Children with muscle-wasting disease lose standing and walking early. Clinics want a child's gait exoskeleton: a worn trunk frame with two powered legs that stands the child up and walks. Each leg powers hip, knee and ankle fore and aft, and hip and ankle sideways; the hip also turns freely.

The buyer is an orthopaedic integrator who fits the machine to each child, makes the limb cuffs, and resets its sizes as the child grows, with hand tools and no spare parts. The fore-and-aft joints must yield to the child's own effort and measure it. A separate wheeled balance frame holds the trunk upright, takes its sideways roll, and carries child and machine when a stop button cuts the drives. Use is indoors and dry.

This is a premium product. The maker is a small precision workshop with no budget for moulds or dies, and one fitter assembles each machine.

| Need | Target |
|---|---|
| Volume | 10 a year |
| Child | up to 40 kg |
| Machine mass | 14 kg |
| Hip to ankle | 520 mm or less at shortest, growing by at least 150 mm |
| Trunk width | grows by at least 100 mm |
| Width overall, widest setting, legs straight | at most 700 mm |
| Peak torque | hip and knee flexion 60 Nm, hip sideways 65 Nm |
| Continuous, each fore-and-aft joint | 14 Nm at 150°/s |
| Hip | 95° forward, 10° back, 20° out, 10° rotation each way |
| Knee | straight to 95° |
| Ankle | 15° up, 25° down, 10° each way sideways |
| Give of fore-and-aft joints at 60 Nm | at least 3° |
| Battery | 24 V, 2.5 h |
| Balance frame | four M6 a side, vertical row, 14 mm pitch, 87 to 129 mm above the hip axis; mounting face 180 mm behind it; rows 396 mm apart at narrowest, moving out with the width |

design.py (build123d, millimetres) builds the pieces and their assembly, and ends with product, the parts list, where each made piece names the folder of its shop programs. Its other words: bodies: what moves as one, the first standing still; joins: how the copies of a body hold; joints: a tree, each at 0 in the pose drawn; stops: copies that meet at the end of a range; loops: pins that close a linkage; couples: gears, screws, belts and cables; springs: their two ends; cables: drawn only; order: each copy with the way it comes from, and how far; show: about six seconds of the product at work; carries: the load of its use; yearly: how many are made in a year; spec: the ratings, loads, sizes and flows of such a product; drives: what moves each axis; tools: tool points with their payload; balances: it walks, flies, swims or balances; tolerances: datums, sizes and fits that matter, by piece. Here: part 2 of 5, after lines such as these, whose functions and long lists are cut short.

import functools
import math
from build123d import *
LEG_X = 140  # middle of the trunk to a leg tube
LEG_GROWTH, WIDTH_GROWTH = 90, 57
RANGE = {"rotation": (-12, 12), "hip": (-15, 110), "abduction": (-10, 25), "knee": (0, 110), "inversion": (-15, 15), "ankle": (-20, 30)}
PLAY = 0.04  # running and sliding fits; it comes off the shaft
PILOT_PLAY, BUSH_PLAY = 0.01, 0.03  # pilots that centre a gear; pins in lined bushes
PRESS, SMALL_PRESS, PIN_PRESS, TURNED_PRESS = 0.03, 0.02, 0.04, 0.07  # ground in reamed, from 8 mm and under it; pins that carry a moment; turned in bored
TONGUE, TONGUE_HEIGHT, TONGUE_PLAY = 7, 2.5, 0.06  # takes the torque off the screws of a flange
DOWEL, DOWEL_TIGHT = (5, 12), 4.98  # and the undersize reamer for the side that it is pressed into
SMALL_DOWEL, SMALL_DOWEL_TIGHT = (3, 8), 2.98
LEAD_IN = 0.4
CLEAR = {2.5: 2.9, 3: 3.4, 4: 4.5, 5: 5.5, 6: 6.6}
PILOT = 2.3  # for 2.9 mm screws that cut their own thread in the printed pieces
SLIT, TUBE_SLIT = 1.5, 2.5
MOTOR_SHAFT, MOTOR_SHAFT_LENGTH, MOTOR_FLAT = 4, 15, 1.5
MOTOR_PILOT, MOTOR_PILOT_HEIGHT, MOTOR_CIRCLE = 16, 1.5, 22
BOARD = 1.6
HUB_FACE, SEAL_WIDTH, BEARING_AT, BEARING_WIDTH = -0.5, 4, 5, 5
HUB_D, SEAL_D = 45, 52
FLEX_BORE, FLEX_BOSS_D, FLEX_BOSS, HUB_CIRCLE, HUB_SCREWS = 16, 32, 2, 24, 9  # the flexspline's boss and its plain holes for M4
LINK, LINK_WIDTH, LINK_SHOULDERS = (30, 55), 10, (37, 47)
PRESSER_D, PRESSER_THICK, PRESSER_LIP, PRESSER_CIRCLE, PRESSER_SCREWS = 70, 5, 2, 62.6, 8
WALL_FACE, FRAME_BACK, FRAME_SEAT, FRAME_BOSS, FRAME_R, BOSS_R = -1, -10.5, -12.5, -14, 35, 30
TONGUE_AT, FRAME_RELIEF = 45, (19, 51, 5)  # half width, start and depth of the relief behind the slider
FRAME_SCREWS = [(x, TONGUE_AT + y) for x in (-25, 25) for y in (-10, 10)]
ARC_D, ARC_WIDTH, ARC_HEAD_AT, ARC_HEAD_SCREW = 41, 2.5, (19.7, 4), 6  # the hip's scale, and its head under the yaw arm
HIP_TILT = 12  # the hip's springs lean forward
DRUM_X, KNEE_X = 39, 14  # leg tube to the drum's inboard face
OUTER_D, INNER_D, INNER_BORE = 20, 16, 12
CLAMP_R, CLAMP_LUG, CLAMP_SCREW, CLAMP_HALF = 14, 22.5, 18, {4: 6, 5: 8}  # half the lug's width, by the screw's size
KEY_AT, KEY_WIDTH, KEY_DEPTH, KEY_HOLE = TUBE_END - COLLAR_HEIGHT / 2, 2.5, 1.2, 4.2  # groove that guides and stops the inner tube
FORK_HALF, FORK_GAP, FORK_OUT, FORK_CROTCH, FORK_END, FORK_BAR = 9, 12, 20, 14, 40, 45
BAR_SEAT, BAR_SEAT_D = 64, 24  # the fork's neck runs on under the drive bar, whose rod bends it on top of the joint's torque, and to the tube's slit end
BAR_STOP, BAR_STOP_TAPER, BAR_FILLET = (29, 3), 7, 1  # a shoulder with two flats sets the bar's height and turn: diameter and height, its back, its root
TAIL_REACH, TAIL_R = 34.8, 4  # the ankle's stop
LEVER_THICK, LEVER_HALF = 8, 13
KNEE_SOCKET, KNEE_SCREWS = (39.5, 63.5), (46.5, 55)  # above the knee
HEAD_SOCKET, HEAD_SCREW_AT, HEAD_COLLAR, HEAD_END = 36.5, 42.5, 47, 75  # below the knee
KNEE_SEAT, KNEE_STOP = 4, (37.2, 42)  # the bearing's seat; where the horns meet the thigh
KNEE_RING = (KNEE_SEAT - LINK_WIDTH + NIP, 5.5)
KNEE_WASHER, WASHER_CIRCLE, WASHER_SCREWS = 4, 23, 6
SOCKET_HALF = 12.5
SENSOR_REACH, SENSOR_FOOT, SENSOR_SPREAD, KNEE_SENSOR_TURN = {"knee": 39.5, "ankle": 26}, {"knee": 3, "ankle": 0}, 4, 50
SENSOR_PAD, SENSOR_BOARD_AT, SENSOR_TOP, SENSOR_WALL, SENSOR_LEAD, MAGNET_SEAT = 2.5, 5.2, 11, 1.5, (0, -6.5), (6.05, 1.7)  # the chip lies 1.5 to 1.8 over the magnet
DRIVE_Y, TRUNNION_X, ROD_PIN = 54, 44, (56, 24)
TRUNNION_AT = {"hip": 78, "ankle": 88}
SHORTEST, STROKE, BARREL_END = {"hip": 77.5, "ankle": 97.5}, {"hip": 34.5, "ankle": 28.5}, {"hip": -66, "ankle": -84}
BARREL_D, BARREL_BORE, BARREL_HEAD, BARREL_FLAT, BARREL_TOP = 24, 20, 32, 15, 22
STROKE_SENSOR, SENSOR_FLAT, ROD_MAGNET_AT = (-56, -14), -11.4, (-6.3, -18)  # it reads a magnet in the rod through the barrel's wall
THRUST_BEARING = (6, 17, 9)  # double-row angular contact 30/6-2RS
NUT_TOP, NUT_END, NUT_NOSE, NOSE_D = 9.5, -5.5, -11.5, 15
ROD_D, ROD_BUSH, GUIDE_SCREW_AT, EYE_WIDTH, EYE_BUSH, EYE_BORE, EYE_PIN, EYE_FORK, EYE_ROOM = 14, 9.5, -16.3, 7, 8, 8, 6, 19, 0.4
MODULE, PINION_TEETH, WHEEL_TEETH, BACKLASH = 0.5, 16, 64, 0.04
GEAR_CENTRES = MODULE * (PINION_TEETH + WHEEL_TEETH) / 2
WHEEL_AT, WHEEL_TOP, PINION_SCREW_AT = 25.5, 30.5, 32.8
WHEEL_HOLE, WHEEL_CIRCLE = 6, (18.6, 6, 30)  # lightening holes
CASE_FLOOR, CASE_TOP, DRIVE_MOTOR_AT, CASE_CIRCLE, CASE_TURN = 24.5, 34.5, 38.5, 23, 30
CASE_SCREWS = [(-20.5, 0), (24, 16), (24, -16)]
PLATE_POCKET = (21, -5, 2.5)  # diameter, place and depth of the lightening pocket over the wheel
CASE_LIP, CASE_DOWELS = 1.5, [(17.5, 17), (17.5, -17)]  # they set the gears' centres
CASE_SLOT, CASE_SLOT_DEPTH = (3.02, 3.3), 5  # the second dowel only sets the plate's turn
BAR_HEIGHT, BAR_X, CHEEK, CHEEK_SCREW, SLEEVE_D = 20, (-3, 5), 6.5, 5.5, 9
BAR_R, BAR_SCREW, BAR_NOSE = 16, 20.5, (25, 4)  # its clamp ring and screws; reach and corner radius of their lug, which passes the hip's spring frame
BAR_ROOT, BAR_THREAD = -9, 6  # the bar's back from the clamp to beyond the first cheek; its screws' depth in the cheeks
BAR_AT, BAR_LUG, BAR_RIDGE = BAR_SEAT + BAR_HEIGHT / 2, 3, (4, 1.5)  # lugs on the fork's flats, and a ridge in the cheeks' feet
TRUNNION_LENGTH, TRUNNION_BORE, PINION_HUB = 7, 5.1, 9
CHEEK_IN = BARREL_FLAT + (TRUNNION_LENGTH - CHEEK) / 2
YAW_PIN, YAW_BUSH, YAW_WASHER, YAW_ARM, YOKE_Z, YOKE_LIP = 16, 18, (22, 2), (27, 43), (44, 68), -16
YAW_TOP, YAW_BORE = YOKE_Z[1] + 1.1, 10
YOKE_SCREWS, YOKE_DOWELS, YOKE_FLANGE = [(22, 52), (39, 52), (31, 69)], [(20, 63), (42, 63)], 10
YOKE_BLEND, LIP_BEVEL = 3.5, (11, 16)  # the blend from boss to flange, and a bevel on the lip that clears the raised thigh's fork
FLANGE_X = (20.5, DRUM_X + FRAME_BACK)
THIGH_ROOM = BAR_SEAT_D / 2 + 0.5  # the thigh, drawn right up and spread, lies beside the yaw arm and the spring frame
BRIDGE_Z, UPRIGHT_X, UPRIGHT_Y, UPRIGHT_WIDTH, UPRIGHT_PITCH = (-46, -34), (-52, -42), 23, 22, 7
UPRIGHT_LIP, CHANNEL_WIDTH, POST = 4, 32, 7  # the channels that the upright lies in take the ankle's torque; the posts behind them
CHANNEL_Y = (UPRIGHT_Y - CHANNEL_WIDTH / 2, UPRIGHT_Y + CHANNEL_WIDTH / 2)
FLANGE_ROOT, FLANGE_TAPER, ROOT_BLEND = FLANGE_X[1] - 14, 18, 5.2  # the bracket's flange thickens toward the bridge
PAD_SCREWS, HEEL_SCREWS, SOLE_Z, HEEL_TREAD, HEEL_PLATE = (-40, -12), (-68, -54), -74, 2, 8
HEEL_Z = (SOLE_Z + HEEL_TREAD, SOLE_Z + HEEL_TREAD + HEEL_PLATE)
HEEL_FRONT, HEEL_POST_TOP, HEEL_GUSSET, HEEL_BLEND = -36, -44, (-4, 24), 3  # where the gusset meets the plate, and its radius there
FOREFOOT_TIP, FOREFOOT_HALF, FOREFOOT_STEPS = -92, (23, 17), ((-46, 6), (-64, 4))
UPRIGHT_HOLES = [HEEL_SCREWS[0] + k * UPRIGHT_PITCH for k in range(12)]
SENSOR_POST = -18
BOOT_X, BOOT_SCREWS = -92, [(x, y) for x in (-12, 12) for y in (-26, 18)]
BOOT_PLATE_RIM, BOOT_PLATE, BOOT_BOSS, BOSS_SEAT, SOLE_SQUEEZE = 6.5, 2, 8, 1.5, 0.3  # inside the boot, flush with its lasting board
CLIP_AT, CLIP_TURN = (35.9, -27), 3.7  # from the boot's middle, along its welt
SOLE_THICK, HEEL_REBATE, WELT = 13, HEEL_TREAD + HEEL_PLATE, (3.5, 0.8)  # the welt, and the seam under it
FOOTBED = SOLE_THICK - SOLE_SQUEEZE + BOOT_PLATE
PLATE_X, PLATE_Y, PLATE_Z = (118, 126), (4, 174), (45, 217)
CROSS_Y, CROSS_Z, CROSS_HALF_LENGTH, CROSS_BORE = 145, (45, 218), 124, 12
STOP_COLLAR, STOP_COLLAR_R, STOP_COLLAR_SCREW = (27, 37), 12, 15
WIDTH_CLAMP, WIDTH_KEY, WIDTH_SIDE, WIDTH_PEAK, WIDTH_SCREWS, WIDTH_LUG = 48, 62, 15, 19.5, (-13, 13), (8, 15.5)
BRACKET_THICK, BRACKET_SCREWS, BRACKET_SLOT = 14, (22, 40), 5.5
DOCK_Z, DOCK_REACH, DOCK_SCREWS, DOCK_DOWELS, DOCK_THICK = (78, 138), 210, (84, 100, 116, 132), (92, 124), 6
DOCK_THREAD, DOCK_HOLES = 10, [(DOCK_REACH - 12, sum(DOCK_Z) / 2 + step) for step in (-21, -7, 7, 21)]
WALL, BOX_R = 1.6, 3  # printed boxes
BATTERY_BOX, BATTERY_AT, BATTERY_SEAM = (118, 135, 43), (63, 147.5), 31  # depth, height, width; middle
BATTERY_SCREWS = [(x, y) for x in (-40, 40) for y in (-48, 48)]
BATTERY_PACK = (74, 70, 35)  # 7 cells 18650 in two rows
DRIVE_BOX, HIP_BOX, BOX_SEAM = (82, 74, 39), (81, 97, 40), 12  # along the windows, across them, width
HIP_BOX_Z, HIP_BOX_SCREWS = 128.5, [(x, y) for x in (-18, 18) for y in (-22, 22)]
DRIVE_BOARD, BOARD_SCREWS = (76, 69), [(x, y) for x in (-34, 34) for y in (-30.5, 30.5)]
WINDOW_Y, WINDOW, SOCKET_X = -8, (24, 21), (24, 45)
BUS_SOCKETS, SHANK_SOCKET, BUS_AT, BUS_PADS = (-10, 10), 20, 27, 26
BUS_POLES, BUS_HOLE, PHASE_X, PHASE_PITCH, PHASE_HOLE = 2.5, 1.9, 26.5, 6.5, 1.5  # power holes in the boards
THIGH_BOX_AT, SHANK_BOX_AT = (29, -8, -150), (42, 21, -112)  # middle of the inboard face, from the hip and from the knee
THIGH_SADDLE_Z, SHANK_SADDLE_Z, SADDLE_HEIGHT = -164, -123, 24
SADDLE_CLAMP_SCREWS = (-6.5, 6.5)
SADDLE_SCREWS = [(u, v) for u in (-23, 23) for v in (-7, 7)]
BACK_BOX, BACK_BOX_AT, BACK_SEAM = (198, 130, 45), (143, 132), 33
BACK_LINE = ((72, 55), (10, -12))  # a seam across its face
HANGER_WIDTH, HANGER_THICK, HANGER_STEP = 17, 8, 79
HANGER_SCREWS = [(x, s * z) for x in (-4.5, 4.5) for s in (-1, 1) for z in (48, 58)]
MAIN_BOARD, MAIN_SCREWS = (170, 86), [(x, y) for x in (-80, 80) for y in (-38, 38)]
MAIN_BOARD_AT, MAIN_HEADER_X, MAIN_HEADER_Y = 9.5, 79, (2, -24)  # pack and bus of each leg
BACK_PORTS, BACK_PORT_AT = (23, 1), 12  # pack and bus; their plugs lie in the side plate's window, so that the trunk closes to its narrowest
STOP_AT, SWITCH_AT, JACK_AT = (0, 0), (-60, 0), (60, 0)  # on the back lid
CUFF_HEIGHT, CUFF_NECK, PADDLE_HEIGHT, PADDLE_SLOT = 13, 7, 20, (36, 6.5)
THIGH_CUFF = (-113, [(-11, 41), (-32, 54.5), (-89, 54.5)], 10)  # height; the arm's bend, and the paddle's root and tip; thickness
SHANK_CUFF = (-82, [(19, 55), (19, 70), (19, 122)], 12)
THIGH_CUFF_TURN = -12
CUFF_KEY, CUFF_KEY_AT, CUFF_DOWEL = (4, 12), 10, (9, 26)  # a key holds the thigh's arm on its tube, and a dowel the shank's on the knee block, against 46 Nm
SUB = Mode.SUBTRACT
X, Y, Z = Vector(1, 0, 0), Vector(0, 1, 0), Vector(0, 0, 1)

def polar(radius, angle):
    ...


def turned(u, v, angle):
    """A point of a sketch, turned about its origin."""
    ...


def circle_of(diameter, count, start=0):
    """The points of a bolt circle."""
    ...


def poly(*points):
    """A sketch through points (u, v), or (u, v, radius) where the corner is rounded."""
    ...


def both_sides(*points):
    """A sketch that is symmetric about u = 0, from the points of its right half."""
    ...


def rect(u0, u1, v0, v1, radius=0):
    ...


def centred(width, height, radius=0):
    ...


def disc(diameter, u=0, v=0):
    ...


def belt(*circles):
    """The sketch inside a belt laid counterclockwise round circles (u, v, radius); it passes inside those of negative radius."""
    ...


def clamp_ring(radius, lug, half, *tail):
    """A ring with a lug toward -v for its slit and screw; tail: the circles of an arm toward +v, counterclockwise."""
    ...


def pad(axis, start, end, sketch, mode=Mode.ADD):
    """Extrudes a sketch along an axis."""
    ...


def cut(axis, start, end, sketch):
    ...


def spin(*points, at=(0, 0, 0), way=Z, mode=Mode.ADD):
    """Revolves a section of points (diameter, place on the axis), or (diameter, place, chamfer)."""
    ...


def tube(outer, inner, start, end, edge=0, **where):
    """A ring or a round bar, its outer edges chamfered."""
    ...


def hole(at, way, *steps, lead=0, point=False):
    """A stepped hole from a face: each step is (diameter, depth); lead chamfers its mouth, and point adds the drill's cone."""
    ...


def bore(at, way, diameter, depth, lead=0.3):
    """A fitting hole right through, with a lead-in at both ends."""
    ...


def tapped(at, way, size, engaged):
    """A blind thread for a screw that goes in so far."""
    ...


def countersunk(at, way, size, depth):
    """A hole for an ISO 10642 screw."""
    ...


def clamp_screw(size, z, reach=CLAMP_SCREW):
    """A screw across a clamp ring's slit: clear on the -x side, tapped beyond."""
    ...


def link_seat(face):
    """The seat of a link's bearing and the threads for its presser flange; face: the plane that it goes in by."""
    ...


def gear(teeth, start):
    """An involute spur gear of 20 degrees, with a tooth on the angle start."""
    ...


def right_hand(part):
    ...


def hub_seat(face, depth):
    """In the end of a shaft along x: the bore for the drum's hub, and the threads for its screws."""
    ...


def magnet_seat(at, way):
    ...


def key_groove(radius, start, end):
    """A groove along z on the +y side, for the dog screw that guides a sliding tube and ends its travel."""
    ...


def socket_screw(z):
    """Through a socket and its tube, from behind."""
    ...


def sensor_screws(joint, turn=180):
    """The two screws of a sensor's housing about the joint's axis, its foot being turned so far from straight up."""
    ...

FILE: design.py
def make_knee_fitting():
    """Ends the thigh: a cheek with the knee's journal on one side and the drum's seat on the other."""
    hub, (floor, top), (end, ring) = KNEE_X + HUB_FACE, KNEE_SOCKET, KNEE_RING
    with BuildPart() as part:
        pad("X", ring + 0.5, hub, belt((0, 0, HUB_D / 2 - 0.5), (SOCKET_HALF, top, 0), (-SOCKET_HALF, top, 0)))
        pad("Z", KNEE_STOP[0], top, poly((hub, -SOCKET_HALF), (hub, SOCKET_HALF), (-11, SOCKET_HALF, 7), (-11, -SOCKET_HALF, 7)))
        spin((0, end), (LINK[0], end, 0.3), (LINK[0], KNEE_SEAT), (LINK_SHOULDERS[0], KNEE_SEAT), (LINK_SHOULDERS[0], ring + 0.5), (0, ring + 0.5), way=X)
        hub_seat(hub, hub - end)
        hole((end, 0, 0), X, (FLEX_BORE, 1), lead=0.3)
        for y, z in circle_of(WASHER_CIRCLE, WASHER_SCREWS):
            tapped((end, y, z), X, 3, 6)
        hole((0, 0, top), -Z, (INNER_D, top - floor), lead=LEAD_IN)
        for z in KNEE_SCREWS:
            socket_screw(z)
    return part.part


def make_knee_fitting_r():
    return right_hand(make_knee_fitting())


def make_knee_head():
    """Tops the shank: a ring round the knee's bearing, a collar, and a sleeve for the inner tube. One horn on the ring meets the
    thigh when the leg is straight and the other when it is fully bent, whatever the motor and the springs do."""
    neck, screws, tip, bottom = 3.2, sensor_screws("knee", KNEE_SENSOR_TURN), KNEE_STOP[1] - 2, -FRAME_R - 1
    root = math.sqrt((FRAME_R + neck + 0.01) ** 2 - (SOCKET_HALF - neck) ** 2)
    straight = [(neck - SOCKET_HALF, root, -neck), (-SOCKET_HALF - 2, tip, 2), (-SOCKET_HALF - 6.5, tip - 1, 3), (*screws[0], 4.5)]
    bent = [(*turned(SOCKET_HALF + 2, tip, -RANGE["knee"][1]), 2), (*turned(SOCKET_HALF - neck, root, -RANGE["knee"][1]), -neck)]
    with BuildPart() as part:
        pad("X", *KNEE_RING, belt((0, 0, FRAME_R), *straight, (0, 0, FRAME_R), (-SOCKET_HALF - 1, bottom, 0), (26, bottom + 4, 4), *bent))
        pad("Z", -HEAD_COLLAR, 3 - HEAD_SOCKET, poly((SOCKET_HALF, -SOCKET_HALF, 2), (SOCKET_HALF, SOCKET_HALF, 2), (-SOCKET_HALF, SOCKET_HALF, 3), (-SOCKET_HALF, -SOCKET_HALF, 3)))
        cut("X", -SOCKET_HALF, KNEE_RING[0], disc(PRESSER_D + 0.6))
        tube(OUTER_D, 0, -HEAD_END, -HEAD_COLLAR)
        link_seat(Plane((KNEE_RING[0], 0, 0), x_dir=Y, z_dir=-X))
        hole((0, 0, -HEAD_END), Z, (INNER_D, HEAD_END - HEAD_SOCKET), lead=LEAD_IN)
        socket_screw(-HEAD_SCREW_AT)
        for y, z in screws:
            hole((KNEE_RING[0], y, z), X, (3, KNEE_RING[1] - KNEE_RING[0]))
    return part.part


def make_knee_head_r():
    return right_hand(make_knee_head())


def make_knee_washer():
    """Clamps the knee bearing's inner ring, and holds the angle sensor's magnet"""
    with BuildPart() as part:
        spin((0, KNEE_WASHER), (LINK_SHOULDERS[0], KNEE_WASHER, LEAD_IN), (LINK_SHOULDERS[0], 0), (FLEX_BORE - PLAY, 0), (FLEX_BORE - PLAY, -3, LEAD_IN), (0, -3))
        magnet_seat((0, 0, KNEE_WASHER), -Z)
        for x, y in circle_of(WASHER_CIRCLE, WASHER_SCREWS):
            countersunk((x, y, KNEE_WASHER), -Z, 3, KNEE_WASHER)
    return part.part


def make_bearing_spacer():
    """Between the link's bearing and the hub"""
    with BuildPart() as part:
        tube(LINK_SHOULDERS[0], LINK[0] + 0.1, FRAME_SEAT + LINK_WIDTH, HUB_FACE)
    return part.part


def make_sensor_housing(joint):
    reach, foot = SENSOR_REACH[joint], -SENSOR_FOOT[joint]
    with BuildPart() as part:
        pad("Z", SENSOR_PAD, SENSOR_TOP, disc(30))
        fillet(part.edges().sort_by(Axis.Z)[-1], 1.5)
        pad("Z", SENSOR_PAD, 5.5, rect(-9.5, 9.5, 5, reach + 3.6, 2))
        pad("Z", foot, SENSOR_PAD, rect(-9.5, 9.5, reach - 3.6, reach + 3.6, 2))
        hole((0, 0, SENSOR_PAD), Z, (22.4, SENSOR_BOARD_AT + BOARD - SENSOR_PAD), (19.6, SENSOR_TOP - SENSOR_WALL - SENSOR_PAD))
        hole((*SENSOR_LEAD, SENSOR_TOP), -Z, (4, 2))
        for x, y in sensor_screws(joint, 0):
            hole((x, y, foot), Z, (CLEAR[3], 5.5 - foot))
    return part.part


def make_knee_sensor_housing():
    return make_sensor_housing("knee")


def make_ankle_sensor_housing():
    return make_sensor_housing("ankle")


def make_angle_board():
    with BuildPart() as part:
        pad("Z", 0, BOARD, disc(22))
    return part.part


# ======================================================================== Linear drive
def make_barrel(joint):
    """The slot is longer than the stroke: the guide screw only keeps the rod from turning."""
    end, head, (_, seat, width) = BARREL_END[joint], BARREL_HEAD - PILOT_PLAY, THRUST_BEARING
    slot = 2.8
    with BuildPart() as part:
        spin((BARREL_BORE, end, LEAD_IN), (BARREL_D, end, 0.3), (BARREL_D, -13), (head, -9), (head, BARREL_TOP, 0.3), (seat, BARREL_TOP, 0.3),
             (seat, BARREL_TOP - width), (seat - 2.5, BARREL_TOP - width), (seat - 2.5, NUT_TOP), (BARREL_BORE, NUT_TOP))
        pad("Z", end, BARREL_TOP, centred(40, 2 * BARREL_FLAT), Mode.INTERSECT)
        cut("X", 0, BARREL_HEAD, rect(-slot, slot, GUIDE_SCREW_AT - STROKE[joint] - slot - 0.5, GUIDE_SCREW_AT + slot + 0.5, slot))
        cut("Z", STROKE_SENSOR[0] - 0.5, STROKE_SENSOR[1] + 0.5, rect(-BARREL_D, SENSOR_FLAT, -5, 5))
        hole((0, BARREL_FLAT, 0), -Y, (5, 2 * BARREL_FLAT))
        for x, y in circle_of(CASE_CIRCLE, 6, CASE_TURN):
            tapped((x, y, BARREL_TOP), -Z, 3, 5.5)
    return part.part


def make_hip_barrel():
    return make_barrel("hip")


def make_ankle_barrel():
    return make_barrel("ankle")


def make_rod(joint):
    """Drawn retracted. Its head screws on the ball nut's M15 x 1 nose."""
    eye, head, stop = -SHORTEST[joint], BARREL_BORE - 0.4, BARREL_END[joint] + ROD_BUSH + STROKE[joint]
    with BuildPart() as part:
        spin((NOSE_D, NUT_END), (head, NUT_END, 0.3), (head, stop, 0.3), (ROD_D - PLAY, stop), (ROD_D - PLAY, eye - 7, 2.5), (0, eye - 7),
             (0, eye + 15.1), (10.5, eye + 17), (10.5, NUT_NOSE - 3.2), (NOSE_D - 1, NUT_NOSE - 3.2), (NOSE_D - 1, NUT_NOSE - 1.6), (NOSE_D, NUT_NOSE - 1.6))
        for side in (1, -1):
            cut("Y", side * EYE_WIDTH / 2, side * ROD_D, rect(-10, 10, eye - 10, eye + 11.5))
        bore((0, EYE_WIDTH / 2, eye), -Y, EYE_BORE, EYE_WIDTH)
        hole((head / 2, 0, GUIDE_SCREW_AT), -X, (5.7, 0.4), (3, 6))
        hole((-head / 2, 0, ROD_MAGNET_AT[1]), X, (MAGNET_SEAT[0], head / 2 + ROD_MAGNET_AT[0]))
    return part.part


def make_hip_rod():
    return make_rod("hip")


def make_ankle_rod():
    return make_rod("ankle")


def make_rod_bush():
    """Its press holds twice the drive's peak force when the rod's head meets it."""
    with BuildPart() as part:
        spin((ROD_D, ROD_BUSH, 0.3), (BARREL_BORE + TURNED_PRESS, ROD_BUSH, LEAD_IN), (BARREL_BORE + TURNED_PRESS, 0), (BARREL_D, 0), (BARREL_D, -1.5, 0.3), (ROD_D, -1.5, 0.3))
    return part.part


def case_outline():
    return belt((0, 0, 18.5), (CASE_SCREWS[2][0], CASE_SCREWS[2][1], 4), (GEAR_CENTRES + 6, 0, 12), (CASE_SCREWS[1][0], CASE_SCREWS[1][1], 4), (0, 0, 18.5), (*CASE_SCREWS[0], 4))


def make_gear_case():
    with BuildPart() as part:
        pad("Z", BARREL_TOP, CASE_TOP, case_outline())
        cut("Z", CASE_FLOOR, CASE_TOP, belt((0, 0, 17), (GEAR_CENTRES + 1, 0, 13.5)))
        spin((BARREL_HEAD + 3, BARREL_TOP), (BARREL_HEAD + 3, BARREL_TOP - CASE_LIP), (BARREL_HEAD, BARREL_TOP - CASE_LIP, 0.3), (BARREL_HEAD, BARREL_TOP))
        hole((0, 0, BARREL_TOP), Z, (13, CASE_FLOOR - BARREL_TOP))
        hole((*CASE_DOWELS[0], CASE_TOP), -Z, (SMALL_DOWEL[0], CASE_TOP - BARREL_TOP))
        cut("Z", CASE_TOP - CASE_SLOT_DEPTH, CASE_TOP, Pos(*CASE_DOWELS[1]) * centred(*CASE_SLOT, CASE_SLOT[0] / 2))
        hole((GEAR_CENTRES, 0, CASE_FLOOR), -Z, (6.5, 1.5))
        for x, y in circle_of(CASE_CIRCLE, 3, 60):
            countersunk((x, y, CASE_FLOOR), -Z, 3, CASE_FLOOR - BARREL_TOP)
        for x, y in CASE_SCREWS:
            hole((x, y, BARREL_TOP), Z, (CLEAR[3], CASE_TOP - BARREL_TOP))
    return part.part


def make_motor_plate():
    thick = DRIVE_MOTOR_AT - CASE_TOP
    with BuildPart() as part:
        pad("Z", CASE_TOP, DRIVE_MOTOR_AT, case_outline())
        hole((GEAR_CENTRES, 0, DRIVE_MOTOR_AT), -Z, (MOTOR_PILOT, MOTOR_PILOT_HEIGHT), (12, thick), lead=0.3)
        cut("Z", CASE_TOP, CASE_TOP + PLATE_POCKET[2], disc(*PLATE_POCKET[:2]))
        for x, y in circle_of(MOTOR_CIRCLE, 6):
            hole((GEAR_CENTRES + x, y, CASE_TOP), Z, (CLEAR[3], thick))
        for x, y in CASE_SCREWS:
            hole((x, y, CASE_TOP), Z, (3, thick))
        for x, y in CASE_DOWELS:
            hole((x, y, CASE_TOP), Z, (SMALL_DOWEL_TIGHT, thick))
    return part.part


def make_wheel():
    """Keyed to the ball screw by a DIN 6885 key 2 x 2"""
    with BuildPart() as part:
        pad("Z", WHEEL_AT, WHEEL_TOP, gear(WHEEL_TEETH, 0))
        tube(9, 0, BARREL_TOP, WHEEL_AT)
        hole((0, 0, WHEEL_TOP), -Z, (THRUST_BEARING[0], WHEEL_TOP - BARREL_TOP), lead=0.3)
        cut("Z", BARREL_TOP, WHEEL_TOP, rect(0, 3.9, -1, 1))
        for x, y in circle_of(*WHEEL_CIRCLE):
            hole((x, y, WHEEL_TOP), -Z, (WHEEL_HOLE, WHEEL_TOP - WHEEL_AT))
    return part.part


def make_pinion():
    top = DRIVE_MOTOR_AT - MOTOR_PILOT_HEIGHT - 0.5
    with BuildPart() as part:
        pad("Z", WHEEL_AT - 0.5, WHEEL_TOP + 0.5, gear(PINION_TEETH, 180 / PINION_TEETH))
        tube(PINION_HUB, 0, WHEEL_TOP + 0.5, top)
        hole((0, 0, top), -Z, (MOTOR_SHAFT, top - WHEEL_AT + 0.5), lead=0.3)
        hole((PINION_HUB / 2, 0, PINION_SCREW_AT), -X, (2.5, PINION_HUB / 2))
    return part.part

def cheek_places():
    return [DRIVE_Y + side * (CHEEK_IN + CHEEK / 2) for side in (-1, 1)]


def cheek_seats():
    """Where the heads of each cheek's screws bear on the bar's back."""
    return list(zip((BAR_ROOT, BAR_X[0]), cheek_places()))


def make_drive_bar():
    """Clamps on the fork tube's seat, against its shoulder, and carries the two cheeks of a linear drive; it is thicker where both twist it. It has lugs on both faces, for either leg."""
    half, end, (ridge, proud) = BAR_HEIGHT / 2, DRIVE_Y + CHEEK_IN + CHEEK + 1.2, BAR_RIDGE
    blend, step, (nose, corner) = 6, cheek_places()[0] + 4, BAR_NOSE
    back = (BAR_X[0], end, 0), (BAR_X[0] - blend, step + 2 * blend, -blend), (BAR_ROOT + blend, step, blend), (BAR_ROOT - blend, BAR_R + 2, -blend)
    outline = lambda face: clamp_ring(BAR_R, nose, CLAMP_HALF[4], (face + blend, BAR_R + 4, -blend), (face, end, 0), *back)
    with BuildPart() as part:
        pad("Z", -half, half, outline(BAR_X[1]))
        pad("Z", (TONGUE_PLAY - ridge) / 2, (ridge - TONGUE_PLAY) / 2, outline(BAR_X[1] + proud))
        cut("X", -BAR_R, BAR_R, rect(-nose, 0, -half, half) - rect(-nose, nose, -half, half, corner))
        for side in (1, -1):
            pad("Z", -half - BAR_LUG, half + BAR_LUG, disc(2 * BAR_R) & rect(side * (OUTER_D + PLAY) / 2, side * OUTER_D, 5, BAR_R))
        for side in (1, -1):
            hole((0, 0, side * (half + BAR_LUG)), -side * Z, (BAR_SEAT_D + 2 * BAR_FILLET, BAR_LUG + BAR_FILLET), (BAR_SEAT_D, BAR_LUG + half))
        cut("Z", -half, half, rect(-SLIT / 2, SLIT / 2, -nose, 0))
        for z in (-CHEEK_SCREW, CHEEK_SCREW):
            clamp_screw(4, z, BAR_SCREW)
            for x, y in cheek_seats():
                hole((x, y, z), X, (CLEAR[4], BAR_X[1] - x))
    return part.part


def make_cheek(joint="ankle"):
    half, x, z, (ridge, proud) = BAR_HEIGHT / 2, TRUNNION_X, BAR_AT - TRUNNION_AT[joint], BAR_RIDGE
    with BuildPart() as part:
        pad("Y", -CHEEK / 2, CHEEK / 2, poly((BAR_X[1], half), (BAR_X[1], -half), (x - 12, -half, 4), (x - 9, z - 10, 4), (x + 10, z - 10, 5), (x + 10, half, 8)))
        cut("X", BAR_X[1], BAR_X[1] + proud + 0.2, centred(2 * CHEEK, ridge))
        bore((x, CHEEK / 2, z), -Y, SLEEVE_D, CHEEK)
        hole((26, CHEEK / 2, 1), -Y, (4.5, CHEEK))
        for v in (-CHEEK_SCREW, CHEEK_SCREW):
            tapped((BAR_X[1], 0, v), X, 4, 10)
    return part.part


def make_hip_cheek():
    return make_cheek("hip")


def make_trunnion():
    with BuildPart() as part:
        tube(SLEEVE_D - PLAY, TRUNNION_BORE, 0, TRUNNION_LENGTH, 0.3)
    return part.part


# ======================================================================== Hip rotation and foot
def tilted(x, y):
    """A point of the hip's spring frame, as (y, z) of the leg."""
    return turned(x, y, HIP_TILT)


def make_yaw_arm():
    """The hip's stops: the fork's front meets its nose, and the cross's arm its tail, whatever the motor and the springs do."""
    half, lean, (back, forward) = 13, math.radians(RANGE["rotation"][1]), RANGE["hip"]
    end = (YOKE_LIP + half * math.sin(lean)) / math.cos(lean)  # its corners meet the yoke's lip
    flexed, extended = lambda ahead, along: turned(-ahead, -along, -forward), lambda along: turned(along, LEVER_HALF, -back)
    root = flexed(FORK_OUT, (FORK_OUT * math.sin(math.radians(forward)) - YAW_ARM[0]) / math.cos(math.radians(forward)))
    tip = flexed(FORK_OUT, 32)
    with BuildPart() as part:
        pad("X", *FLANGE_X, poly(root, (half + 3, YAW_ARM[0], 5.2), extended(32), extended(42), (*tilted(30, 46), 5.2), (*tilted(30, 60), 4), (*tilted(-30, 60), 4),
                                 (*flexed(THIGH_ROOM, 43), 3), (*flexed(THIGH_ROOM, 35.5), 2), (*tip, 5.2)))
        pad("X", FLANGE_X[1], FLANGE_X[1] + TONGUE_HEIGHT - 0.2, Rot(0, 0, HIP_TILT) * Pos(0, TONGUE_AT) * centred(58, TONGUE - TONGUE_PLAY))
        cut("X", DRUM_X + FRAME_BOSS - 0.3, FLANGE_X[1], disc(2 * BOSS_R + 0.8))
        pad("Z", *YAW_ARM, rect(end, FLANGE_X[0], -half, half))
        pad("X", -FORK_HALF, FLANGE_X[0], poly(root, (-half, YAW_ARM[0]), (-half, YAW_ARM[1]), (tip[0], tip[1] + 4), tip))
        hole((0, 0, YAW_ARM[0]), Z, (YAW_PIN, YAW_ARM[1] - YAW_ARM[0]), lead=LEAD_IN)
        for spot in FRAME_SCREWS:
            hole((FLANGE_X[0], *tilted(*spot)), X, (CLEAR[4], FLANGE_X[1] - FLANGE_X[0]))
        for step in (-ARC_HEAD_SCREW, ARC_HEAD_SCREW):
            tapped((ARC_HEAD_AT[0], ARC_HEAD_AT[1] + step, YAW_ARM[0]), Z, 2.5, 5.5)
    return part.part


def make_yaw_arm_r():
    return right_hand(make_yaw_arm())


def make_yaw_pin():
    (bottom, neck), top, head, tight = YAW_ARM, YAW_TOP, YAW_PIN + 4, YAW_PIN + PIN_PRESS
    with BuildPart() as part:
        spin((0, bottom - 2), (head, bottom - 2, LEAD_IN), (head, bottom), (tight, bottom), (tight, neck - 0.5), (YAW_PIN - PLAY, neck), (YAW_PIN - PLAY, top, LEAD_IN), (0, top))
        tapped((0, 0, top), -Z, 6, 10)
        hole((0, 0, bottom - 2), Z, (YAW_BORE, 24), point=True)
    return part.part


def make_hip_yoke():
    """Wraps the side plate's front corner; its lip ends the hip's rotation. Tempered steel: 180 MPa at every step."""
    face, lip, bottom, top = PLATE_X[1] - LEG_X, YOKE_LIP - 9, 17, 76
    outer = face + YOKE_FLANGE
    with BuildPart() as part:
        pad("Z", *YOKE_Z, poly((lip, -14, 3), (14, -14, 14), (14, 14, 14), (outer, 14, YOKE_BLEND), (outer, 20), (face, 20), (face, 14), (lip, 14)))
        pad("Z", bottom, YOKE_Z[0], poly((lip, -14, 3), (YOKE_LIP, -14), (YOKE_LIP, 14), (lip, 14)))
        cut("X", lip, YOKE_LIP, poly((-14, bottom), (LIP_BEVEL[0] - 14, bottom), (-14, bottom + LIP_BEVEL[1])))
        pad("X", face, outer, poly((48, PLATE_Z[0] - 1, 5), (48, 67, 6), (37, top, 5), (24, top, 5), (14, YOKE_Z[1], 4), (11, YOKE_Z[1]), (11, PLATE_Z[0] - 1)))
        cut("X", lip, face, rect(PLATE_Y[0], 60, PLATE_Z[0], 90, 3.2))
        bore((0, 0, YOKE_Z[1]), -Z, YAW_BUSH, YOKE_Z[1] - YOKE_Z[0])
        for y, z in YOKE_SCREWS:
            hole((face, y, z), X, (CLEAR[5], YOKE_FLANGE))
        for y, z in YOKE_DOWELS:
            hole((face, y, z), X, (DOWEL[0], YOKE_FLANGE))
    return part.part


def make_hip_yoke_r():
    return right_hand(make_hip_yoke())


def upright_channel(face, way, bottom, top):
    """Two lips for the upright on a post, whose face is at x = face and looks along way."""
    pad("X", face, face + UPRIGHT_LIP * way, rect(*CHANNEL_Y, bottom, top))
    cut("X", face, face + UPRIGHT_LIP * way, Pos(UPRIGHT_Y, 0) * centred(UPRIGHT_WIDTH + TONGUE_PLAY, 200))


def flange_face(z):
    """The inboard face of the foot bracket's flange, at one of its screws."""
    return FLANGE_ROOT if z < 0 else FLANGE_X[0]


def make_foot_bracket():
    """Reaches from the ankle's spring frame under the pivot to the upright beside the boot; push-off gives it 140 MPa of tension. The cross's tail
    swings in a notch of its flange, whose ends are the ankle's stops, whatever the motor and the springs do."""
    (under, over), (y0, y1), inner, outer = BRIDGE_Z, CHANNEL_Y, UPRIGHT_X[1], FLANGE_X[1]
    front, back, top, post_top = 26, 61, 31, PAD_SCREWS[1] + 5
    low, high = RANGE["ankle"]
    up, down = [(*polar(TAIL_REACH, -angle), TAIL_R + 0.3) for angle in (low + 0.5, high - 0.5)]
    notch = belt((0, 0, ARC_D / 2), down, (*polar(10, -(low + high) / 2), 30), up)
    with BuildPart() as part:
        pad("Y", -10, back, poly((outer, under, 6), (outer, top), (FLANGE_X[0], top), (FLANGE_X[0], FLANGE_TAPER), (FLANGE_ROOT, -FLANGE_TAPER), (FLANGE_ROOT, over, ROOT_BLEND),
                                 (inner + POST, over, ROOT_BLEND), (inner + POST, post_top), (inner, post_top), (inner, under)))
        pad("Z", under, top, poly((outer, front), (outer, back), (6, back, 12), (inner + 12, y1, 12), (inner, y1), (inner, y0), (SENSOR_POST, y0, 8.2), (SENSOR_POST, -10), (SENSOR_POST + 6, -10),
                                  (SENSOR_POST + 6, 12, 12), (4, front, 20)), Mode.INTERSECT)
        pad("X", FLANGE_ROOT, outer, poly((front - 1, top + 1), (front - 1, 18.5), (front + 4.4, top + 1)) + notch, SUB)
        pad("X", outer, outer + TONGUE_HEIGHT - 0.2, Pos(TONGUE_AT, 0) * centred(TONGUE - TONGUE_PLAY, 2 * top))
        upright_channel(inner, -1, under, post_top)
        z, y = FRAME_SCREWS[0]
        cut("X", inner - UPRIGHT_LIP, inner + POST, rect(y - 3.5, y + 10, z - 3.5, z + 3.5, 3.5))  # lets a driver reach that screw
        pad("Z", over, -22, poly((SENSOR_POST, -10), (SENSOR_POST + 6, -10), (SENSOR_POST + 6, 10), (SENSOR_POST, 10, 3)))
        for z, y in FRAME_SCREWS:
            hole((outer, y, z), -X, (CLEAR[4], outer - flange_face(z)))
        hole((inner, UPRIGHT_Y, PAD_SCREWS[1]), X, (4, POST))
        tapped((inner, UPRIGHT_Y, PAD_SCREWS[0]), X, 4, 6)
        for y, z in sensor_screws("ankle"):
            hole((SENSOR_POST, y, z), X, (3, 6))
    return part.part


def make_foot_bracket_r():
    return right_hand(make_foot_bracket())


def make_upright():
    """Its row of holes sets the height of the ankle over the sole. Child and robot on one leg bend it with 85 MPa beside a hole."""
    with BuildPart() as part:
        pad("X", *UPRIGHT_X, rect(-UPRIGHT_WIDTH / 2, UPRIGHT_WIDTH / 2, HEEL_Z[0], UPRIGHT_HOLES[-1] + 6, 1.5))
        for z in UPRIGHT_HOLES:
            hole((UPRIGHT_X[0], 0, z), X, (CLEAR[4], UPRIGHT_X[1] - UPRIGHT_X[0]))
    return part.part


def forefoot(grow=0):
    """The right half of the plate under the forefoot, from its root to its tip, about the boot's middle."""
    root, tip = FOREFOOT_HALF
    return [(root + grow, HEEL_FRONT - grow, 8), (tip + grow, FOREFOOT_TIP - grow, 12)]


def heel_outline():
    """About the ankle."""
    edge, heel, ear = UPRIGHT_X[0], CHANNEL_Y[1], BOOT_X - CLIP_AT[0] - 4.5
    toe = [(BOOT_X + side * u, *rest) for side in (-1, 1) for u, *rest in forefoot()[::-side]]
    return poly((edge, heel), (BOOT_X - 21, heel, 14), (BOOT_X - 27, -10, 6), (ear, CLIP_AT[1] + 8, 3), (ear, HEEL_FRONT, 3), *toe, (edge, HEEL_FRONT, 3))


def clip_screws():
    return [(BOOT_X + side * CLIP_AT[0], CLIP_AT[1]) for side in (1, -1)]


def make_heel_plate():
    """Runs on under the ball of the foot, so that the ground's push goes straight into it, and through a gusset into the post."""
    edge, (bottom, top), (front, back), (toe, radius) = UPRIGHT_X[0], HEEL_Z, CHANNEL_Y, HEEL_GUSSET
    wall = edge - POST
    with BuildPart() as part:
        pad("Y", HEEL_FRONT / 2, back, poly((edge, bottom), (edge, HEEL_POST_TOP), (wall, HEEL_POST_TOP), (wall, top, HEEL_BLEND), (wall - POST, top), (wall - POST, bottom)))
        pad("X", wall - POST, edge, poly((back, bottom), (back, HEEL_POST_TOP), (front, HEEL_POST_TOP), (toe, top, radius), (HEEL_FRONT, top), (HEEL_FRONT, bottom)), Mode.INTERSECT)
        pad("Z", bottom, top, heel_outline())
        for y, thick in FOREFOOT_STEPS:
            cut("Z", bottom + thick, top, rect(BOOT_X - 40, edge, FOREFOOT_TIP, y))
        cut("Z", bottom, top, rect(BOOT_X - 20, BOOT_X + 4, -14, 10, 6))
        upright_channel(edge, 1, bottom, HEEL_POST_TOP)
        hole((edge, UPRIGHT_Y, HEEL_SCREWS[1]), -X, (4, POST))
        tapped((edge, UPRIGHT_Y, HEEL_SCREWS[0]), -X, 4, 6)
        for u, v in BOOT_SCREWS:
            countersunk((BOOT_X + u, v, bottom), Z, 4, HEEL_PLATE)
            hole((BOOT_X + u, v, top), -Z, (BOOT_BOSS + 0.3, BOSS_SEAT))
        for x, y in clip_screws():
            hole((x, y, bottom), Z, (6, 2.5), (CLEAR[3], HEEL_PLATE))
    return part.part


def make_heel_plate_r():
    return right_hand(make_heel_plate())


def make_heel_tread():
    """Soling rubber under the heel plate; turned over, it serves the other foot"""
    with BuildPart() as part:
        pad("Z", -HEEL_TREAD / 2, HEEL_TREAD / 2, heel_outline())
        for u, v in BOOT_SCREWS:
            cut("Z", -HEEL_TREAD, HEEL_TREAD, disc(9.5, BOOT_X + u, v))
        for x, y in clip_screws():
            cut("Z", -HEEL_TREAD, HEEL_TREAD, disc(3.4, x, y))
    return part.part


def boot_plate_outline(grow=0):
    (left, front), (right, back), rim = BOOT_SCREWS[0], BOOT_SCREWS[-1], BOOT_PLATE_RIM + grow
    return rect(left - rim, right + rim, front - rim, back + rim, rim)


def make_boot_plate():
    """Holds the sole down from inside. Its bosses reach through it into the heel plate, so the screws hold in metal"""
    foot = HEEL_REBATE - BOSS_SEAT
    with BuildPart() as part:
        pad("Z", FOOTBED - BOOT_PLATE, FOOTBED, boot_plate_outline())
        for x, y in BOOT_SCREWS:
            pad("Z", foot, FOOTBED, disc(BOOT_BOSS, x, y))
            hole((x, y, foot), Z, (4, FOOTBED - foot))
    return part.part


def make_sole_clip(back=9, top=22):
    """Stands against the sole's edge and hooks over the welt."""
    welt, edge, hook = SOLE_THICK - HEEL_REBATE, -5.5, -7
    with BuildPart() as part:
        pad("Y", -8, 8, poly((edge, 0), (back, 0, 1), (back, top, 3), (edge + 1, top, 1), (hook, welt + 1.5), (hook, welt), (edge, welt)))
        hole((0, 0, 0), Z, (PILOT, 12))
    return part.part


def make_inner_clip():
    return make_sole_clip(back=4, top=16)


# ======================================================================== Trunk frame
def make_side_plate():
    (front, rear), (bottom, top), (low, high) = PLATE_Y, PLATE_Z, CROSS_Z
    thick = PLATE_X[1] - PLATE_X[0]
    with BuildPart() as part:
        pad("X", -thick / 2, thick / 2, poly((front, bottom, 4), (108, bottom, 8), (126, low - 17, 8), (rear, low - 17, 12), (rear, high + 17, 12), (126, high + 17, 8), (108, top, 8), (front, top, 4)))
        for window in (rect(13, 115, 105, 190, 10), rect(28, 98, 180, 210, 8), rect(56, 128, 58, 90, 8), rect(124, 164, 96, 167, 8), rect(112, 131, 193, 213, 8), rect(13, 46, 79, 93, 6),
                       rect(154, 166, 62, 80, 5), rect(154, 166, 175, 202, 5)):
            cut("X", -thick, thick, window)
        for z, inward in zip(CROSS_Z, (1, -1)):
            hole((-thick / 2, CROSS_Y, z), X, (OUTER_D + 0.2, thick))
            for reach in BRACKET_SCREWS:
                hole((-thick / 2, CROSS_Y, z + inward * reach), X, (4, thick))
        for y, z in YOKE_SCREWS:
            hole((-thick / 2, y, z), X, (5, thick))
        for y, z in YOKE_DOWELS:
            hole((-thick / 2, y, z), X, (DOWEL_TIGHT, thick))
        for z in DOCK_DOWELS:
            hole((0, rear, z), -Y, (DOWEL_TIGHT, 15))
        for y, z in BATTERY_SCREWS:
            hole((-thick / 2, BATTERY_AT[0] + y, BATTERY_AT[1] + z), X, (3, thick))
        for z in DOCK_SCREWS:
            tapped((0, rear, z), -Y, 4, DOCK_THREAD + 2)
    return part.part


def make_docking_plate():
    """The balance frame, which keeps the child upright and is a product of its own, bolts on here. The two plates catch child and robot if the legs yield."""
    face, edge = -DOCK_THICK / 2, sum(PLATE_X) / 2
    with BuildPart() as part:
        pad("Y", face, -face, rect(PLATE_X[0] - 2, DOCK_REACH, *DOCK_Z, 3))
        for z in DOCK_SCREWS:
            hole((edge, face, z), Y, (CLEAR[4], DOCK_THICK))
        for z in DOCK_DOWELS:
            hole((edge, face, z), Y, (DOWEL[0], DOCK_THICK))
        for x, z in DOCK_HOLES:
            hole((x, face, z), Y, (CLEAR[6], DOCK_THICK))
    return part.part


def make_cross_tube():
    with BuildPart() as part:
        tube(INNER_D - PLAY, CROSS_BORE, -CROSS_HALF_LENGTH, CROSS_HALF_LENGTH, LEAD_IN)
        key_groove(INNER_D / 2, WIDTH_KEY, WIDTH_KEY + WIDTH_GROWTH)
        key_groove(INNER_D / 2, -WIDTH_KEY - WIDTH_GROWTH, -WIDTH_KEY)
        hole((0, -INNER_D / 2, 0), Y, (2.5, 4))
    return part.part


def make_width_sleeve():
    start = STOP_COLLAR[1]
    with BuildPart() as part:
        spin((INNER_D, start, 0.3), (OUTER_D - PLAY, start, 0.3), (OUTER_D - PLAY, PLATE_X[1], 0.3), (INNER_D, PLATE_X[1], 0.3))
        cut("Y", -OUTER_D, 0, rect(-TUBE_SLIT / 2, TUBE_SLIT / 2, start - 2, start + WIDTH_CLAMP, TUBE_SLIT / 2))
        hole((0, OUTER_D / 2, WIDTH_KEY), -Y, (KEY_HOLE, 5))
    return part.part


def make_width_clamp():
    """Its side toward the back box rises to a peak."""
    (start, end), (half, reach) = (-WIDTH_CLAMP / 2, WIDTH_CLAMP / 2), WIDTH_LUG
    with BuildPart() as part:
        pad("Z", start, end, poly((half, -20, 2), (half, -11, 3.2), (WIDTH_PEAK, -5), (WIDTH_PEAK, 14, 10), (-WIDTH_SIDE, 14, 8), (-WIDTH_SIDE, -5, 3), (-half, -11, 3.2), (-half, -20, 2)))
        pad("Y", -20, 14, poly((-WIDTH_PEAK, start), (WIDTH_SIDE, start), (WIDTH_PEAK, 0, 8), (WIDTH_SIDE, end), (-WIDTH_PEAK, end)), Mode.INTERSECT)
        bore((0, 0, end), -Z, OUTER_D, WIDTH_CLAMP)
        cut("Z", start, end, rect(-SLIT / 2, SLIT / 2, -25, 0))
        for z in WIDTH_SCREWS:
            hole((-half, -reach, z), X, (CLEAR[4], half), (4, 2 * half))
        hole((0, 14, 0), -Y, (4, 6))
    return part.part


def make_stop_collar():
    half = (STOP_COLLAR[1] - STOP_COLLAR[0]) / 2
    with BuildPart() as part:
        pad("Z", -half, half, clamp_ring(STOP_COLLAR_R, STOP_COLLAR_SCREW + 4, CLAMP_HALF[4]))
        bore((0, 0, half), -Z, INNER_D, 2 * half)
        cut("Z", -half, half, rect(-SLIT / 2, SLIT / 2, -25, 0))
        clamp_screw(4, 0, STOP_COLLAR_SCREW)
    return part.part


def make_tube_bracket():
    """Clamps the sleeve's outer end to the side plate."""
    half = BRACKET_THICK / 2
    with BuildPart() as part:
        pad("Z", -half, half, clamp_ring(CLAMP_R, CLAMP_LUG, CLAMP_HALF[4], (0, BRACKET_SCREWS[1], 7)))
        bore((0, 0, half), -Z, OUTER_D, BRACKET_THICK)
        cut("Z", -half, half, rect(-SLIT / 2, SLIT / 2, -25, 0))
        clamp_screw(4, 0)
        for y in BRACKET_SCREWS:
            hole((0, y, half), -Z, (CLEAR[4], BRACKET_THICK))
        cut("X", -CLAMP_R, CLAMP_R, rect(BRACKET_SCREWS[0] + 4, BRACKET_SCREWS[1] - 4, -BRACKET_SLOT / 2, BRACKET_SLOT / 2, BRACKET_SLOT / 2))
    return part.part


def make_hanger():
    """Holds the back box between the cross tubes."""
    half, face = HANGER_WIDTH / 2, BACK_BOX_AT[0]
    with BuildPart() as part:
        pad("X", -half, half, rect(face - HANGER_THICK, face, *CROSS_Z))
        for z in CROSS_Z:
            pad("X", -half, half, disc(26, CROSS_Y, z))
            cut("X", -half, half, disc(INNER_D + 0.2, CROSS_Y, z))
            hole((0, CROSS_Y + 13, z), -Y, (5.2, 1.2), (CLEAR[2.5], 6))
        for x, z in HANGER_SCREWS:
            hole((x, face - HANGER_THICK, BACK_BOX_AT[1] + z), Y, (6, 2.5), (3.2, HANGER_THICK))
    return part.part


# ======================================================================== Printed boxes: z rises from the face that they stand on
BOARD_AT = 9


def tray(size, seam):
    pad("Z", 0, seam, centred(*size[:2], BOX_R))
    cut("Z", WALL, seam, centred(size[0] - 2 * WALL, size[1] - 2 * WALL, BOX_R - WALL))


def hood(size, seam):
    pad("Z", seam, size[2], centred(*size[:2], BOX_R))
    fillet(faces().sort_by(Axis.Z)[-1].edges(), 1.5)
    cut("Z", seam, size[2] - WALL, centred(size[0] - 2 * WALL, size[1] - 2 * WALL, BOX_R - WALL))


def boss(x, y, start, end, diameter=7):
    pad("Z", start, end, disc(diameter, x, y))


def corners(size):
    return [(sx * (size[0] / 2 - WALL - 3.5), sy * (size[1] / 2 - WALL - 3.5)) for sx in (-1, 1) for sy in (-1, 1)]


def make_drive_base(size, pilots=(), clear=(), vents=0):
    with BuildPart() as part:
        tray(size, BOX_SEAM)
        for x, y in BOARD_SCREWS:
            boss(x, y, WALL, BOARD_AT)
            hole((x, y, BOARD_AT), -Z, (PILOT, BOARD_AT - 1))
        for x, y in pilots:
            boss(x, y, WALL, 7.5)
            hole((x, y, 0), Z, (PILOT, 7.5))
        for x, y in clear:
            hole((x, y, 0), Z, (3.2, WALL))
        for x in (-13.5, -4.5, 4.5, 13.5) if vents else ():
            cut("Z", 0, WALL, rect(x - 1.5, x + 1.5, -vents, vents, 1.5))
    return part.part


def thigh_saddle_screws():
    return [(u, v + THIGH_SADDLE_Z - THIGH_BOX_AT[2]) for u, v in SADDLE_SCREWS]


def shank_saddle_screws():
    return [(v + SHANK_BOX_AT[2] - SHANK_SADDLE_Z, u) for u, v in SADDLE_SCREWS]


def make_thigh_base():
    return make_drive_base(DRIVE_BOX, pilots=thigh_saddle_screws(), vents=29)


def make_shank_base():
    return make_drive_base(DRIVE_BOX, clear=shank_saddle_screws(), vents=17)


def make_hip_base():
    """The battery's lid closes the window in its floor"""
    with BuildPart() as part:
        add(make_drive_base(HIP_BOX, pilots=HIP_BOX_SCREWS))
        cut("Z", 0, WALL, centred(62, 32, BOX_R) + centred(24, 76, BOX_R))
    return part.part


def make_drive_cover(size, sockets):
    with BuildPart() as part:
        hood(size, BOX_SEAM)
        for x, y in BOARD_SCREWS:
            boss(x, y, BOARD_AT + BOARD, size[2] - WALL, 8.4)
            hole((x, y, size[2]), -Z, (6, size[2] - 15), (3.2, size[2]))
        cut("X", -size[0], size[0], rect(WINDOW_Y - WINDOW[0] / 2, WINDOW_Y + WINDOW[0] / 2, BOX_SEAM, BOX_SEAM + WINDOW[1]))
        for x in sockets:
            hole((x, size[1] / 2, BUS_AT), -Y, (12.3, WALL))
    return part.part


def make_thigh_cover():
    return make_drive_cover(DRIVE_BOX, BUS_SOCKETS)


def make_shank_cover():
    return make_drive_cover(DRIVE_BOX, [SHANK_SOCKET])


def make_shank_cover_r():
    return right_hand(make_shank_cover())


def make_hip_cover():
    return make_drive_cover(HIP_BOX, BUS_SOCKETS)


def make_drive_board():
    with BuildPart() as part:
        pad("Z", 0, BOARD, centred(*DRIVE_BOARD, 2))
        for x, y in BOARD_SCREWS:
            hole((x, y, 0), Z, (3.2, BOARD))
        for side in (1, -1):
            for x in BUS_SOCKETS:
                hole((x + side * BUS_POLES, BUS_PADS, 0), Z, (BUS_HOLE, BOARD))
            for k in (-1, 0, 1):
                hole((side * PHASE_X, WINDOW_Y + k * PHASE_PITCH, 0), Z, (PHASE_HOLE, BOARD))
    return part.part


def saddle_ring(bore):
    """A slit ring with its lug toward the front, which two screws draw shut."""
    half, radius = SADDLE_HEIGHT / 2, bore / 2 + 3.5
    pad("Z", -half, half, clamp_ring(radius, radius + 7, 5.5))
    return half, -radius - 3.7


def slit_ring(bore, half, lug):
    cut("Z", -half, half, disc(bore))
    cut("Z", -half, half, rect(-SLIT / 2, SLIT / 2, lug - 5, 0))
    for z in SADDLE_CLAMP_SCREWS:
        hole((-5.5, lug, z), X, (CLEAR[3], 11))


def make_thigh_saddle():
    face, middle, _ = THIGH_BOX_AT
    with BuildPart() as part:
        half, lug = saddle_ring(INNER_D)
        pad("Z", -half, half, poly((5, -6), (face - 5, -6, 8), (face - 5, middle - 28), (face, middle - 28), (face, middle + 28), (face - 5, middle + 28), (face - 5, 6, 4), (5, 6)))
        slit_ring(INNER_D, half, lug)
        for u, v in SADDLE_SCREWS:
            hole((face - 5, middle + u, v), X, (6, 2), (3.2, 5))
    return part.part


def make_shank_saddle():
    face, middle, _ = SHANK_BOX_AT
    with BuildPart() as part:
        half, lug = saddle_ring(BAR_SEAT_D)
        pad("Z", -half, half, poly((7, -6), (face, middle - 28), (face, middle + 28), (face - 9, middle + 28, 2), (face - 9, 14, 10), (7, 6)))
        slit_ring(BAR_SEAT_D, half, lug)
        for u, v in SADDLE_SCREWS:
            hole((face, middle + u, v), -X, (PILOT, 9))
    return part.part


def make_cuff_arm(tube_d, path, thickness):
    """A clamp ring, a neck and a slotted paddle. The cuffs are made to each child's measure and are not fitted. The arm is painted
    7075, because printed nylon would neither bear the 500 N of the peak torque on a cuff nor keep its grip on the tube; it has 260 MPa then"""
    half, less, thick, blend, sweep = CUFF_HEIGHT / 2, (OUTER_D - tube_d) / 2, thickness / 2, 4, 14
    points = [Vector(x, y) for x, y in ((0, 0), *path)]
    ways = [(b - a).normalized() for a, b in zip(points, points[1:])]
    circle = lambda centre, radius: (centre.X, centre.Y, radius)
    neck, aside = ways[0] * math.sqrt((CLAMP_R - less + blend + 0.01) ** 2 - (CUFF_NECK + blend) ** 2), Z.cross(ways[0]) * (CUFF_NECK + blend)
    bends = [(point, Z.cross(a + b) / (1 + a.dot(b))) for point, a, b in zip(points[1:], ways, ways[1:]) if a != b]
    root, tip, across = points[-2], points[-1], Z.cross(ways[-1]) * thick
    arm = [circle(neck - aside, -blend), *[circle(point, thick) for point, _ in bends], circle(tip - across, 0), circle(tip + across, 0),
           *[circle(point + inward * (thick + sweep), -sweep) for point, inward in reversed(bends)], circle(neck + aside, -blend)]
    length, paddle = (tip - root).length, Plane(root, x_dir=ways[-1], z_dir=across)
    blade = poly((-100, -half), (1, -half, 6), (9, -PADDLE_HEIGHT / 2), (length, -PADDLE_HEIGHT / 2, 2), (length, PADDLE_HEIGHT / 2, 2), (9, PADDLE_HEIGHT / 2), (1, half, 6), (-100, half))
    slot = rect(length - 6 - PADDLE_SLOT[0], length - 6, -PADDLE_SLOT[1] / 2, PADDLE_SLOT[1] / 2, PADDLE_SLOT[1] / 2)
    with BuildPart() as part:
        pad("Z", -PADDLE_HEIGHT / 2, PADDLE_HEIGHT / 2, clamp_ring(CLAMP_R - less, CLAMP_LUG - less, CLAMP_HALF[5], *arm))
        extrude(paddle * blade, amount=100, both=True, mode=Mode.INTERSECT)
        extrude(paddle * slot, amount=thickness, both=True, mode=SUB)
        bore((0, 0, half), -Z, tube_d, CUFF_HEIGHT)
        cut("Z", -half, half, rect(-SLIT / 2, SLIT / 2, -25, 0))
        clamp_screw(5, 0, CLAMP_SCREW - less)
    return part.part


def make_thigh_cuff_arm():
    width = CUFF_KEY[0]
    with BuildPart() as part:
        add(make_cuff_arm(BAR_SEAT_D, *THIGH_CUFF[1:]))
        cut("Z", -CUFF_HEIGHT, CUFF_HEIGHT, Rot(0, 0, -THIGH_CUFF_TURN) * rect(-width / 2, width / 2, 0, CUFF_KEY_AT + width + 0.2))
    return part.part


def make_shank_cuff_arm():
    with BuildPart() as part:
        add(make_cuff_arm(INNER_D, *SHANK_CUFF[1:]))
        bore((*CUFF_DOWEL, CUFF_HEIGHT / 2), -Z, DOWEL[0], CUFF_HEIGHT)
    return part.part


def make_battery_box():
    with BuildPart() as part:
        tray(BATTERY_BOX, BATTERY_SEAM)
        pad("Z", WALL, 12, centred(BATTERY_PACK[0] + 3.6, BATTERY_PACK[1] + 3.6, 2.6))
        cut("Z", WALL, 12, centred(BATTERY_PACK[0] + 0.4, BATTERY_PACK[1] + 0.4, 1))
        for x, y in corners(BATTERY_BOX):
            boss(x, y, WALL, BATTERY_SEAM - 1, 8)
            hole((x, y, BATTERY_SEAM - 1), -Z, (PILOT, 9))
        for x, y in BATTERY_SCREWS:
            hole((x, y, 0), Z, (CLEAR[3], WALL))
        hole((BATTERY_BOX[0] / 2, 0, 22), -X, (9, WALL))
    return part.part


def lid_bosses(size, seam):
    """Corner bosses that enter the box and locate the lid."""
    for x, y in corners(size):
        boss(x, y, seam - 1, seam + 1, 6.6)
        boss(x, y, seam, size[2] - WALL, 8.6)
        hole((x, y, size[2]), -Z, (6, size[2] - seam - 2), (3.2, size[2]))

def make_battery_lid():
    with BuildPart() as part:
        hood(BATTERY_BOX, BATTERY_SEAM)
        lid_bosses(BATTERY_BOX, BATTERY_SEAM)
        for z, y in HIP_BOX_SCREWS:
            hole((y, HIP_BOX_Z - BATTERY_AT[1] + z, BATTERY_BOX[2]), -Z, (3.2, WALL))
        for x in (-12, 12):
            pad("Z", WALL + BATTERY_PACK[2], BATTERY_BOX[2] - WALL, rect(x - 1.5, x + 1.5, -30, 30))
    return part.part


def make_back_box():
    with BuildPart() as part:
        tray(BACK_BOX, BACK_SEAM)
        for x, y in corners(BACK_BOX):
            boss(x, y, WALL, BACK_SEAM - 1, 8)
            hole((x, y, BACK_SEAM - 1), -Z, (PILOT, 9))
        for step in (-HANGER_STEP, 0, HANGER_STEP):
            for x, y in HANGER_SCREWS:
                boss(step + x, y, WALL, 8.5, 6.5)
            for x, y in [*HANGER_SCREWS, (0, 0)]:
                hole((step + x, y, 0), Z, (PILOT, 8.5))
        cut("Z", 0, 0.3, belt(*[(x, y, 0.5) for x, y in BACK_LINE]))
        for x, y in MAIN_SCREWS:
            boss(x, y, WALL, MAIN_BOARD_AT)
            hole((x, y, MAIN_BOARD_AT), -Z, (PILOT, MAIN_BOARD_AT - 1))
        for side in (-1, 1):
            for y in BACK_PORTS:
                hole((side * BACK_BOX[0] / 2, y, BACK_PORT_AT), -side * X, (12.3, WALL))
    return part.part


def make_back_lid():
    top = BACK_BOX[2]
    with BuildPart() as part:
        hood(BACK_BOX, BACK_SEAM)
        lid_bosses(BACK_BOX, BACK_SEAM)
        for side in (-1, 1):  # ribs take a blow on the stop button
            edge = BACK_BOX[1] / 2 - WALL
            pad("X", side * 18.5, side * 21.5, both_sides((edge, top - WALL), (edge, BACK_SEAM + 1), (20, BACK_SEAM - 4)))
            pad("Z", BACK_SEAM, top - WALL, rect(-18.5, 18.5, side * 13, side * 16))
        hole((*STOP_AT, top), -Z, (16.2, WALL))
        hole((*JACK_AT, top), -Z, (8.2, WALL))
        cut("Z", top - WALL, top, Pos(*SWITCH_AT) * centred(19.1, 12.8))
        for x in range(-35, 36, 10):
            for y in (-40, 40):
                cut("Z", top - WALL, top, rect(x - 1.5, x + 1.5, y - 10, y + 10, 1.5))
    return part.part


def make_main_board():
    with BuildPart() as part:
        pad("Z", 0, BOARD, centred(*MAIN_BOARD, 3))
        for x, y in MAIN_SCREWS:
            hole((x, y, 0), Z, (3.2, BOARD))
        for y in MAIN_HEADER_Y:
            for x, step in ((side * MAIN_HEADER_X, pole * BUS_POLES) for side in (1, -1) for pole in (1, -1)):
                hole((x, y + step, 0), Z, (BUS_HOLE, BOARD))
    return part.part


# ======================================================================== Bought pieces
SCREW_HEADS = {"ISO4762": {2.5: (4.5, 2.5, 2), 3: (5.5, 3, 2.5), 4: (7, 4, 3), 5: (8.5, 5, 4)},
               "ISO7380": {3: (5.7, 1.65, 2), 4: (7.6, 2.2, 2.5), 5: (9.5, 2.75, 3), 6: (10.5, 3.3, 4)},
               "ISO10642": {3: (6.72, 1.86, 2), 4: (8.96, 2.48, 2.5)}, "ISO4026": {2.5: (2.5, 0, 1.3), 3: (3, 0, 1.5), 4: (4, 0, 2)}, "TAPPING": {2.9: (5.5, 2.4, 2)}}


@functools.cache
def make_screw(standard, size, length):
    head, height, key = SCREW_HEADS[standard][size]
    tip = [(0, -length), (size, -length, 0.1 * size)]
    section, top = {
        "ISO4762": ([(size, 0), (head, 0), (head, height, 0.3)], height),
        "ISO7380": ([(size, 0), (head, 0), (head, 0.15 * height), (0.85 * head, 0.55 * height), (0.55 * head, height)], height),
        "ISO10642": ([(size, -height), (head, 0)], 0),
        "ISO4026": ([(size, 0)], 0),
        "TAPPING": ([(size, 0), (head, 0), (head, 0.55 * height), (0.65 * head, height)], height)}[standard]
    with BuildPart() as part:
        spin(*tip, *section, (0, top))
        cut("Z", top - 0.45 * size, top, poly(*circle_of(key / math.cos(math.pi / 6), 6)))
    return part.part
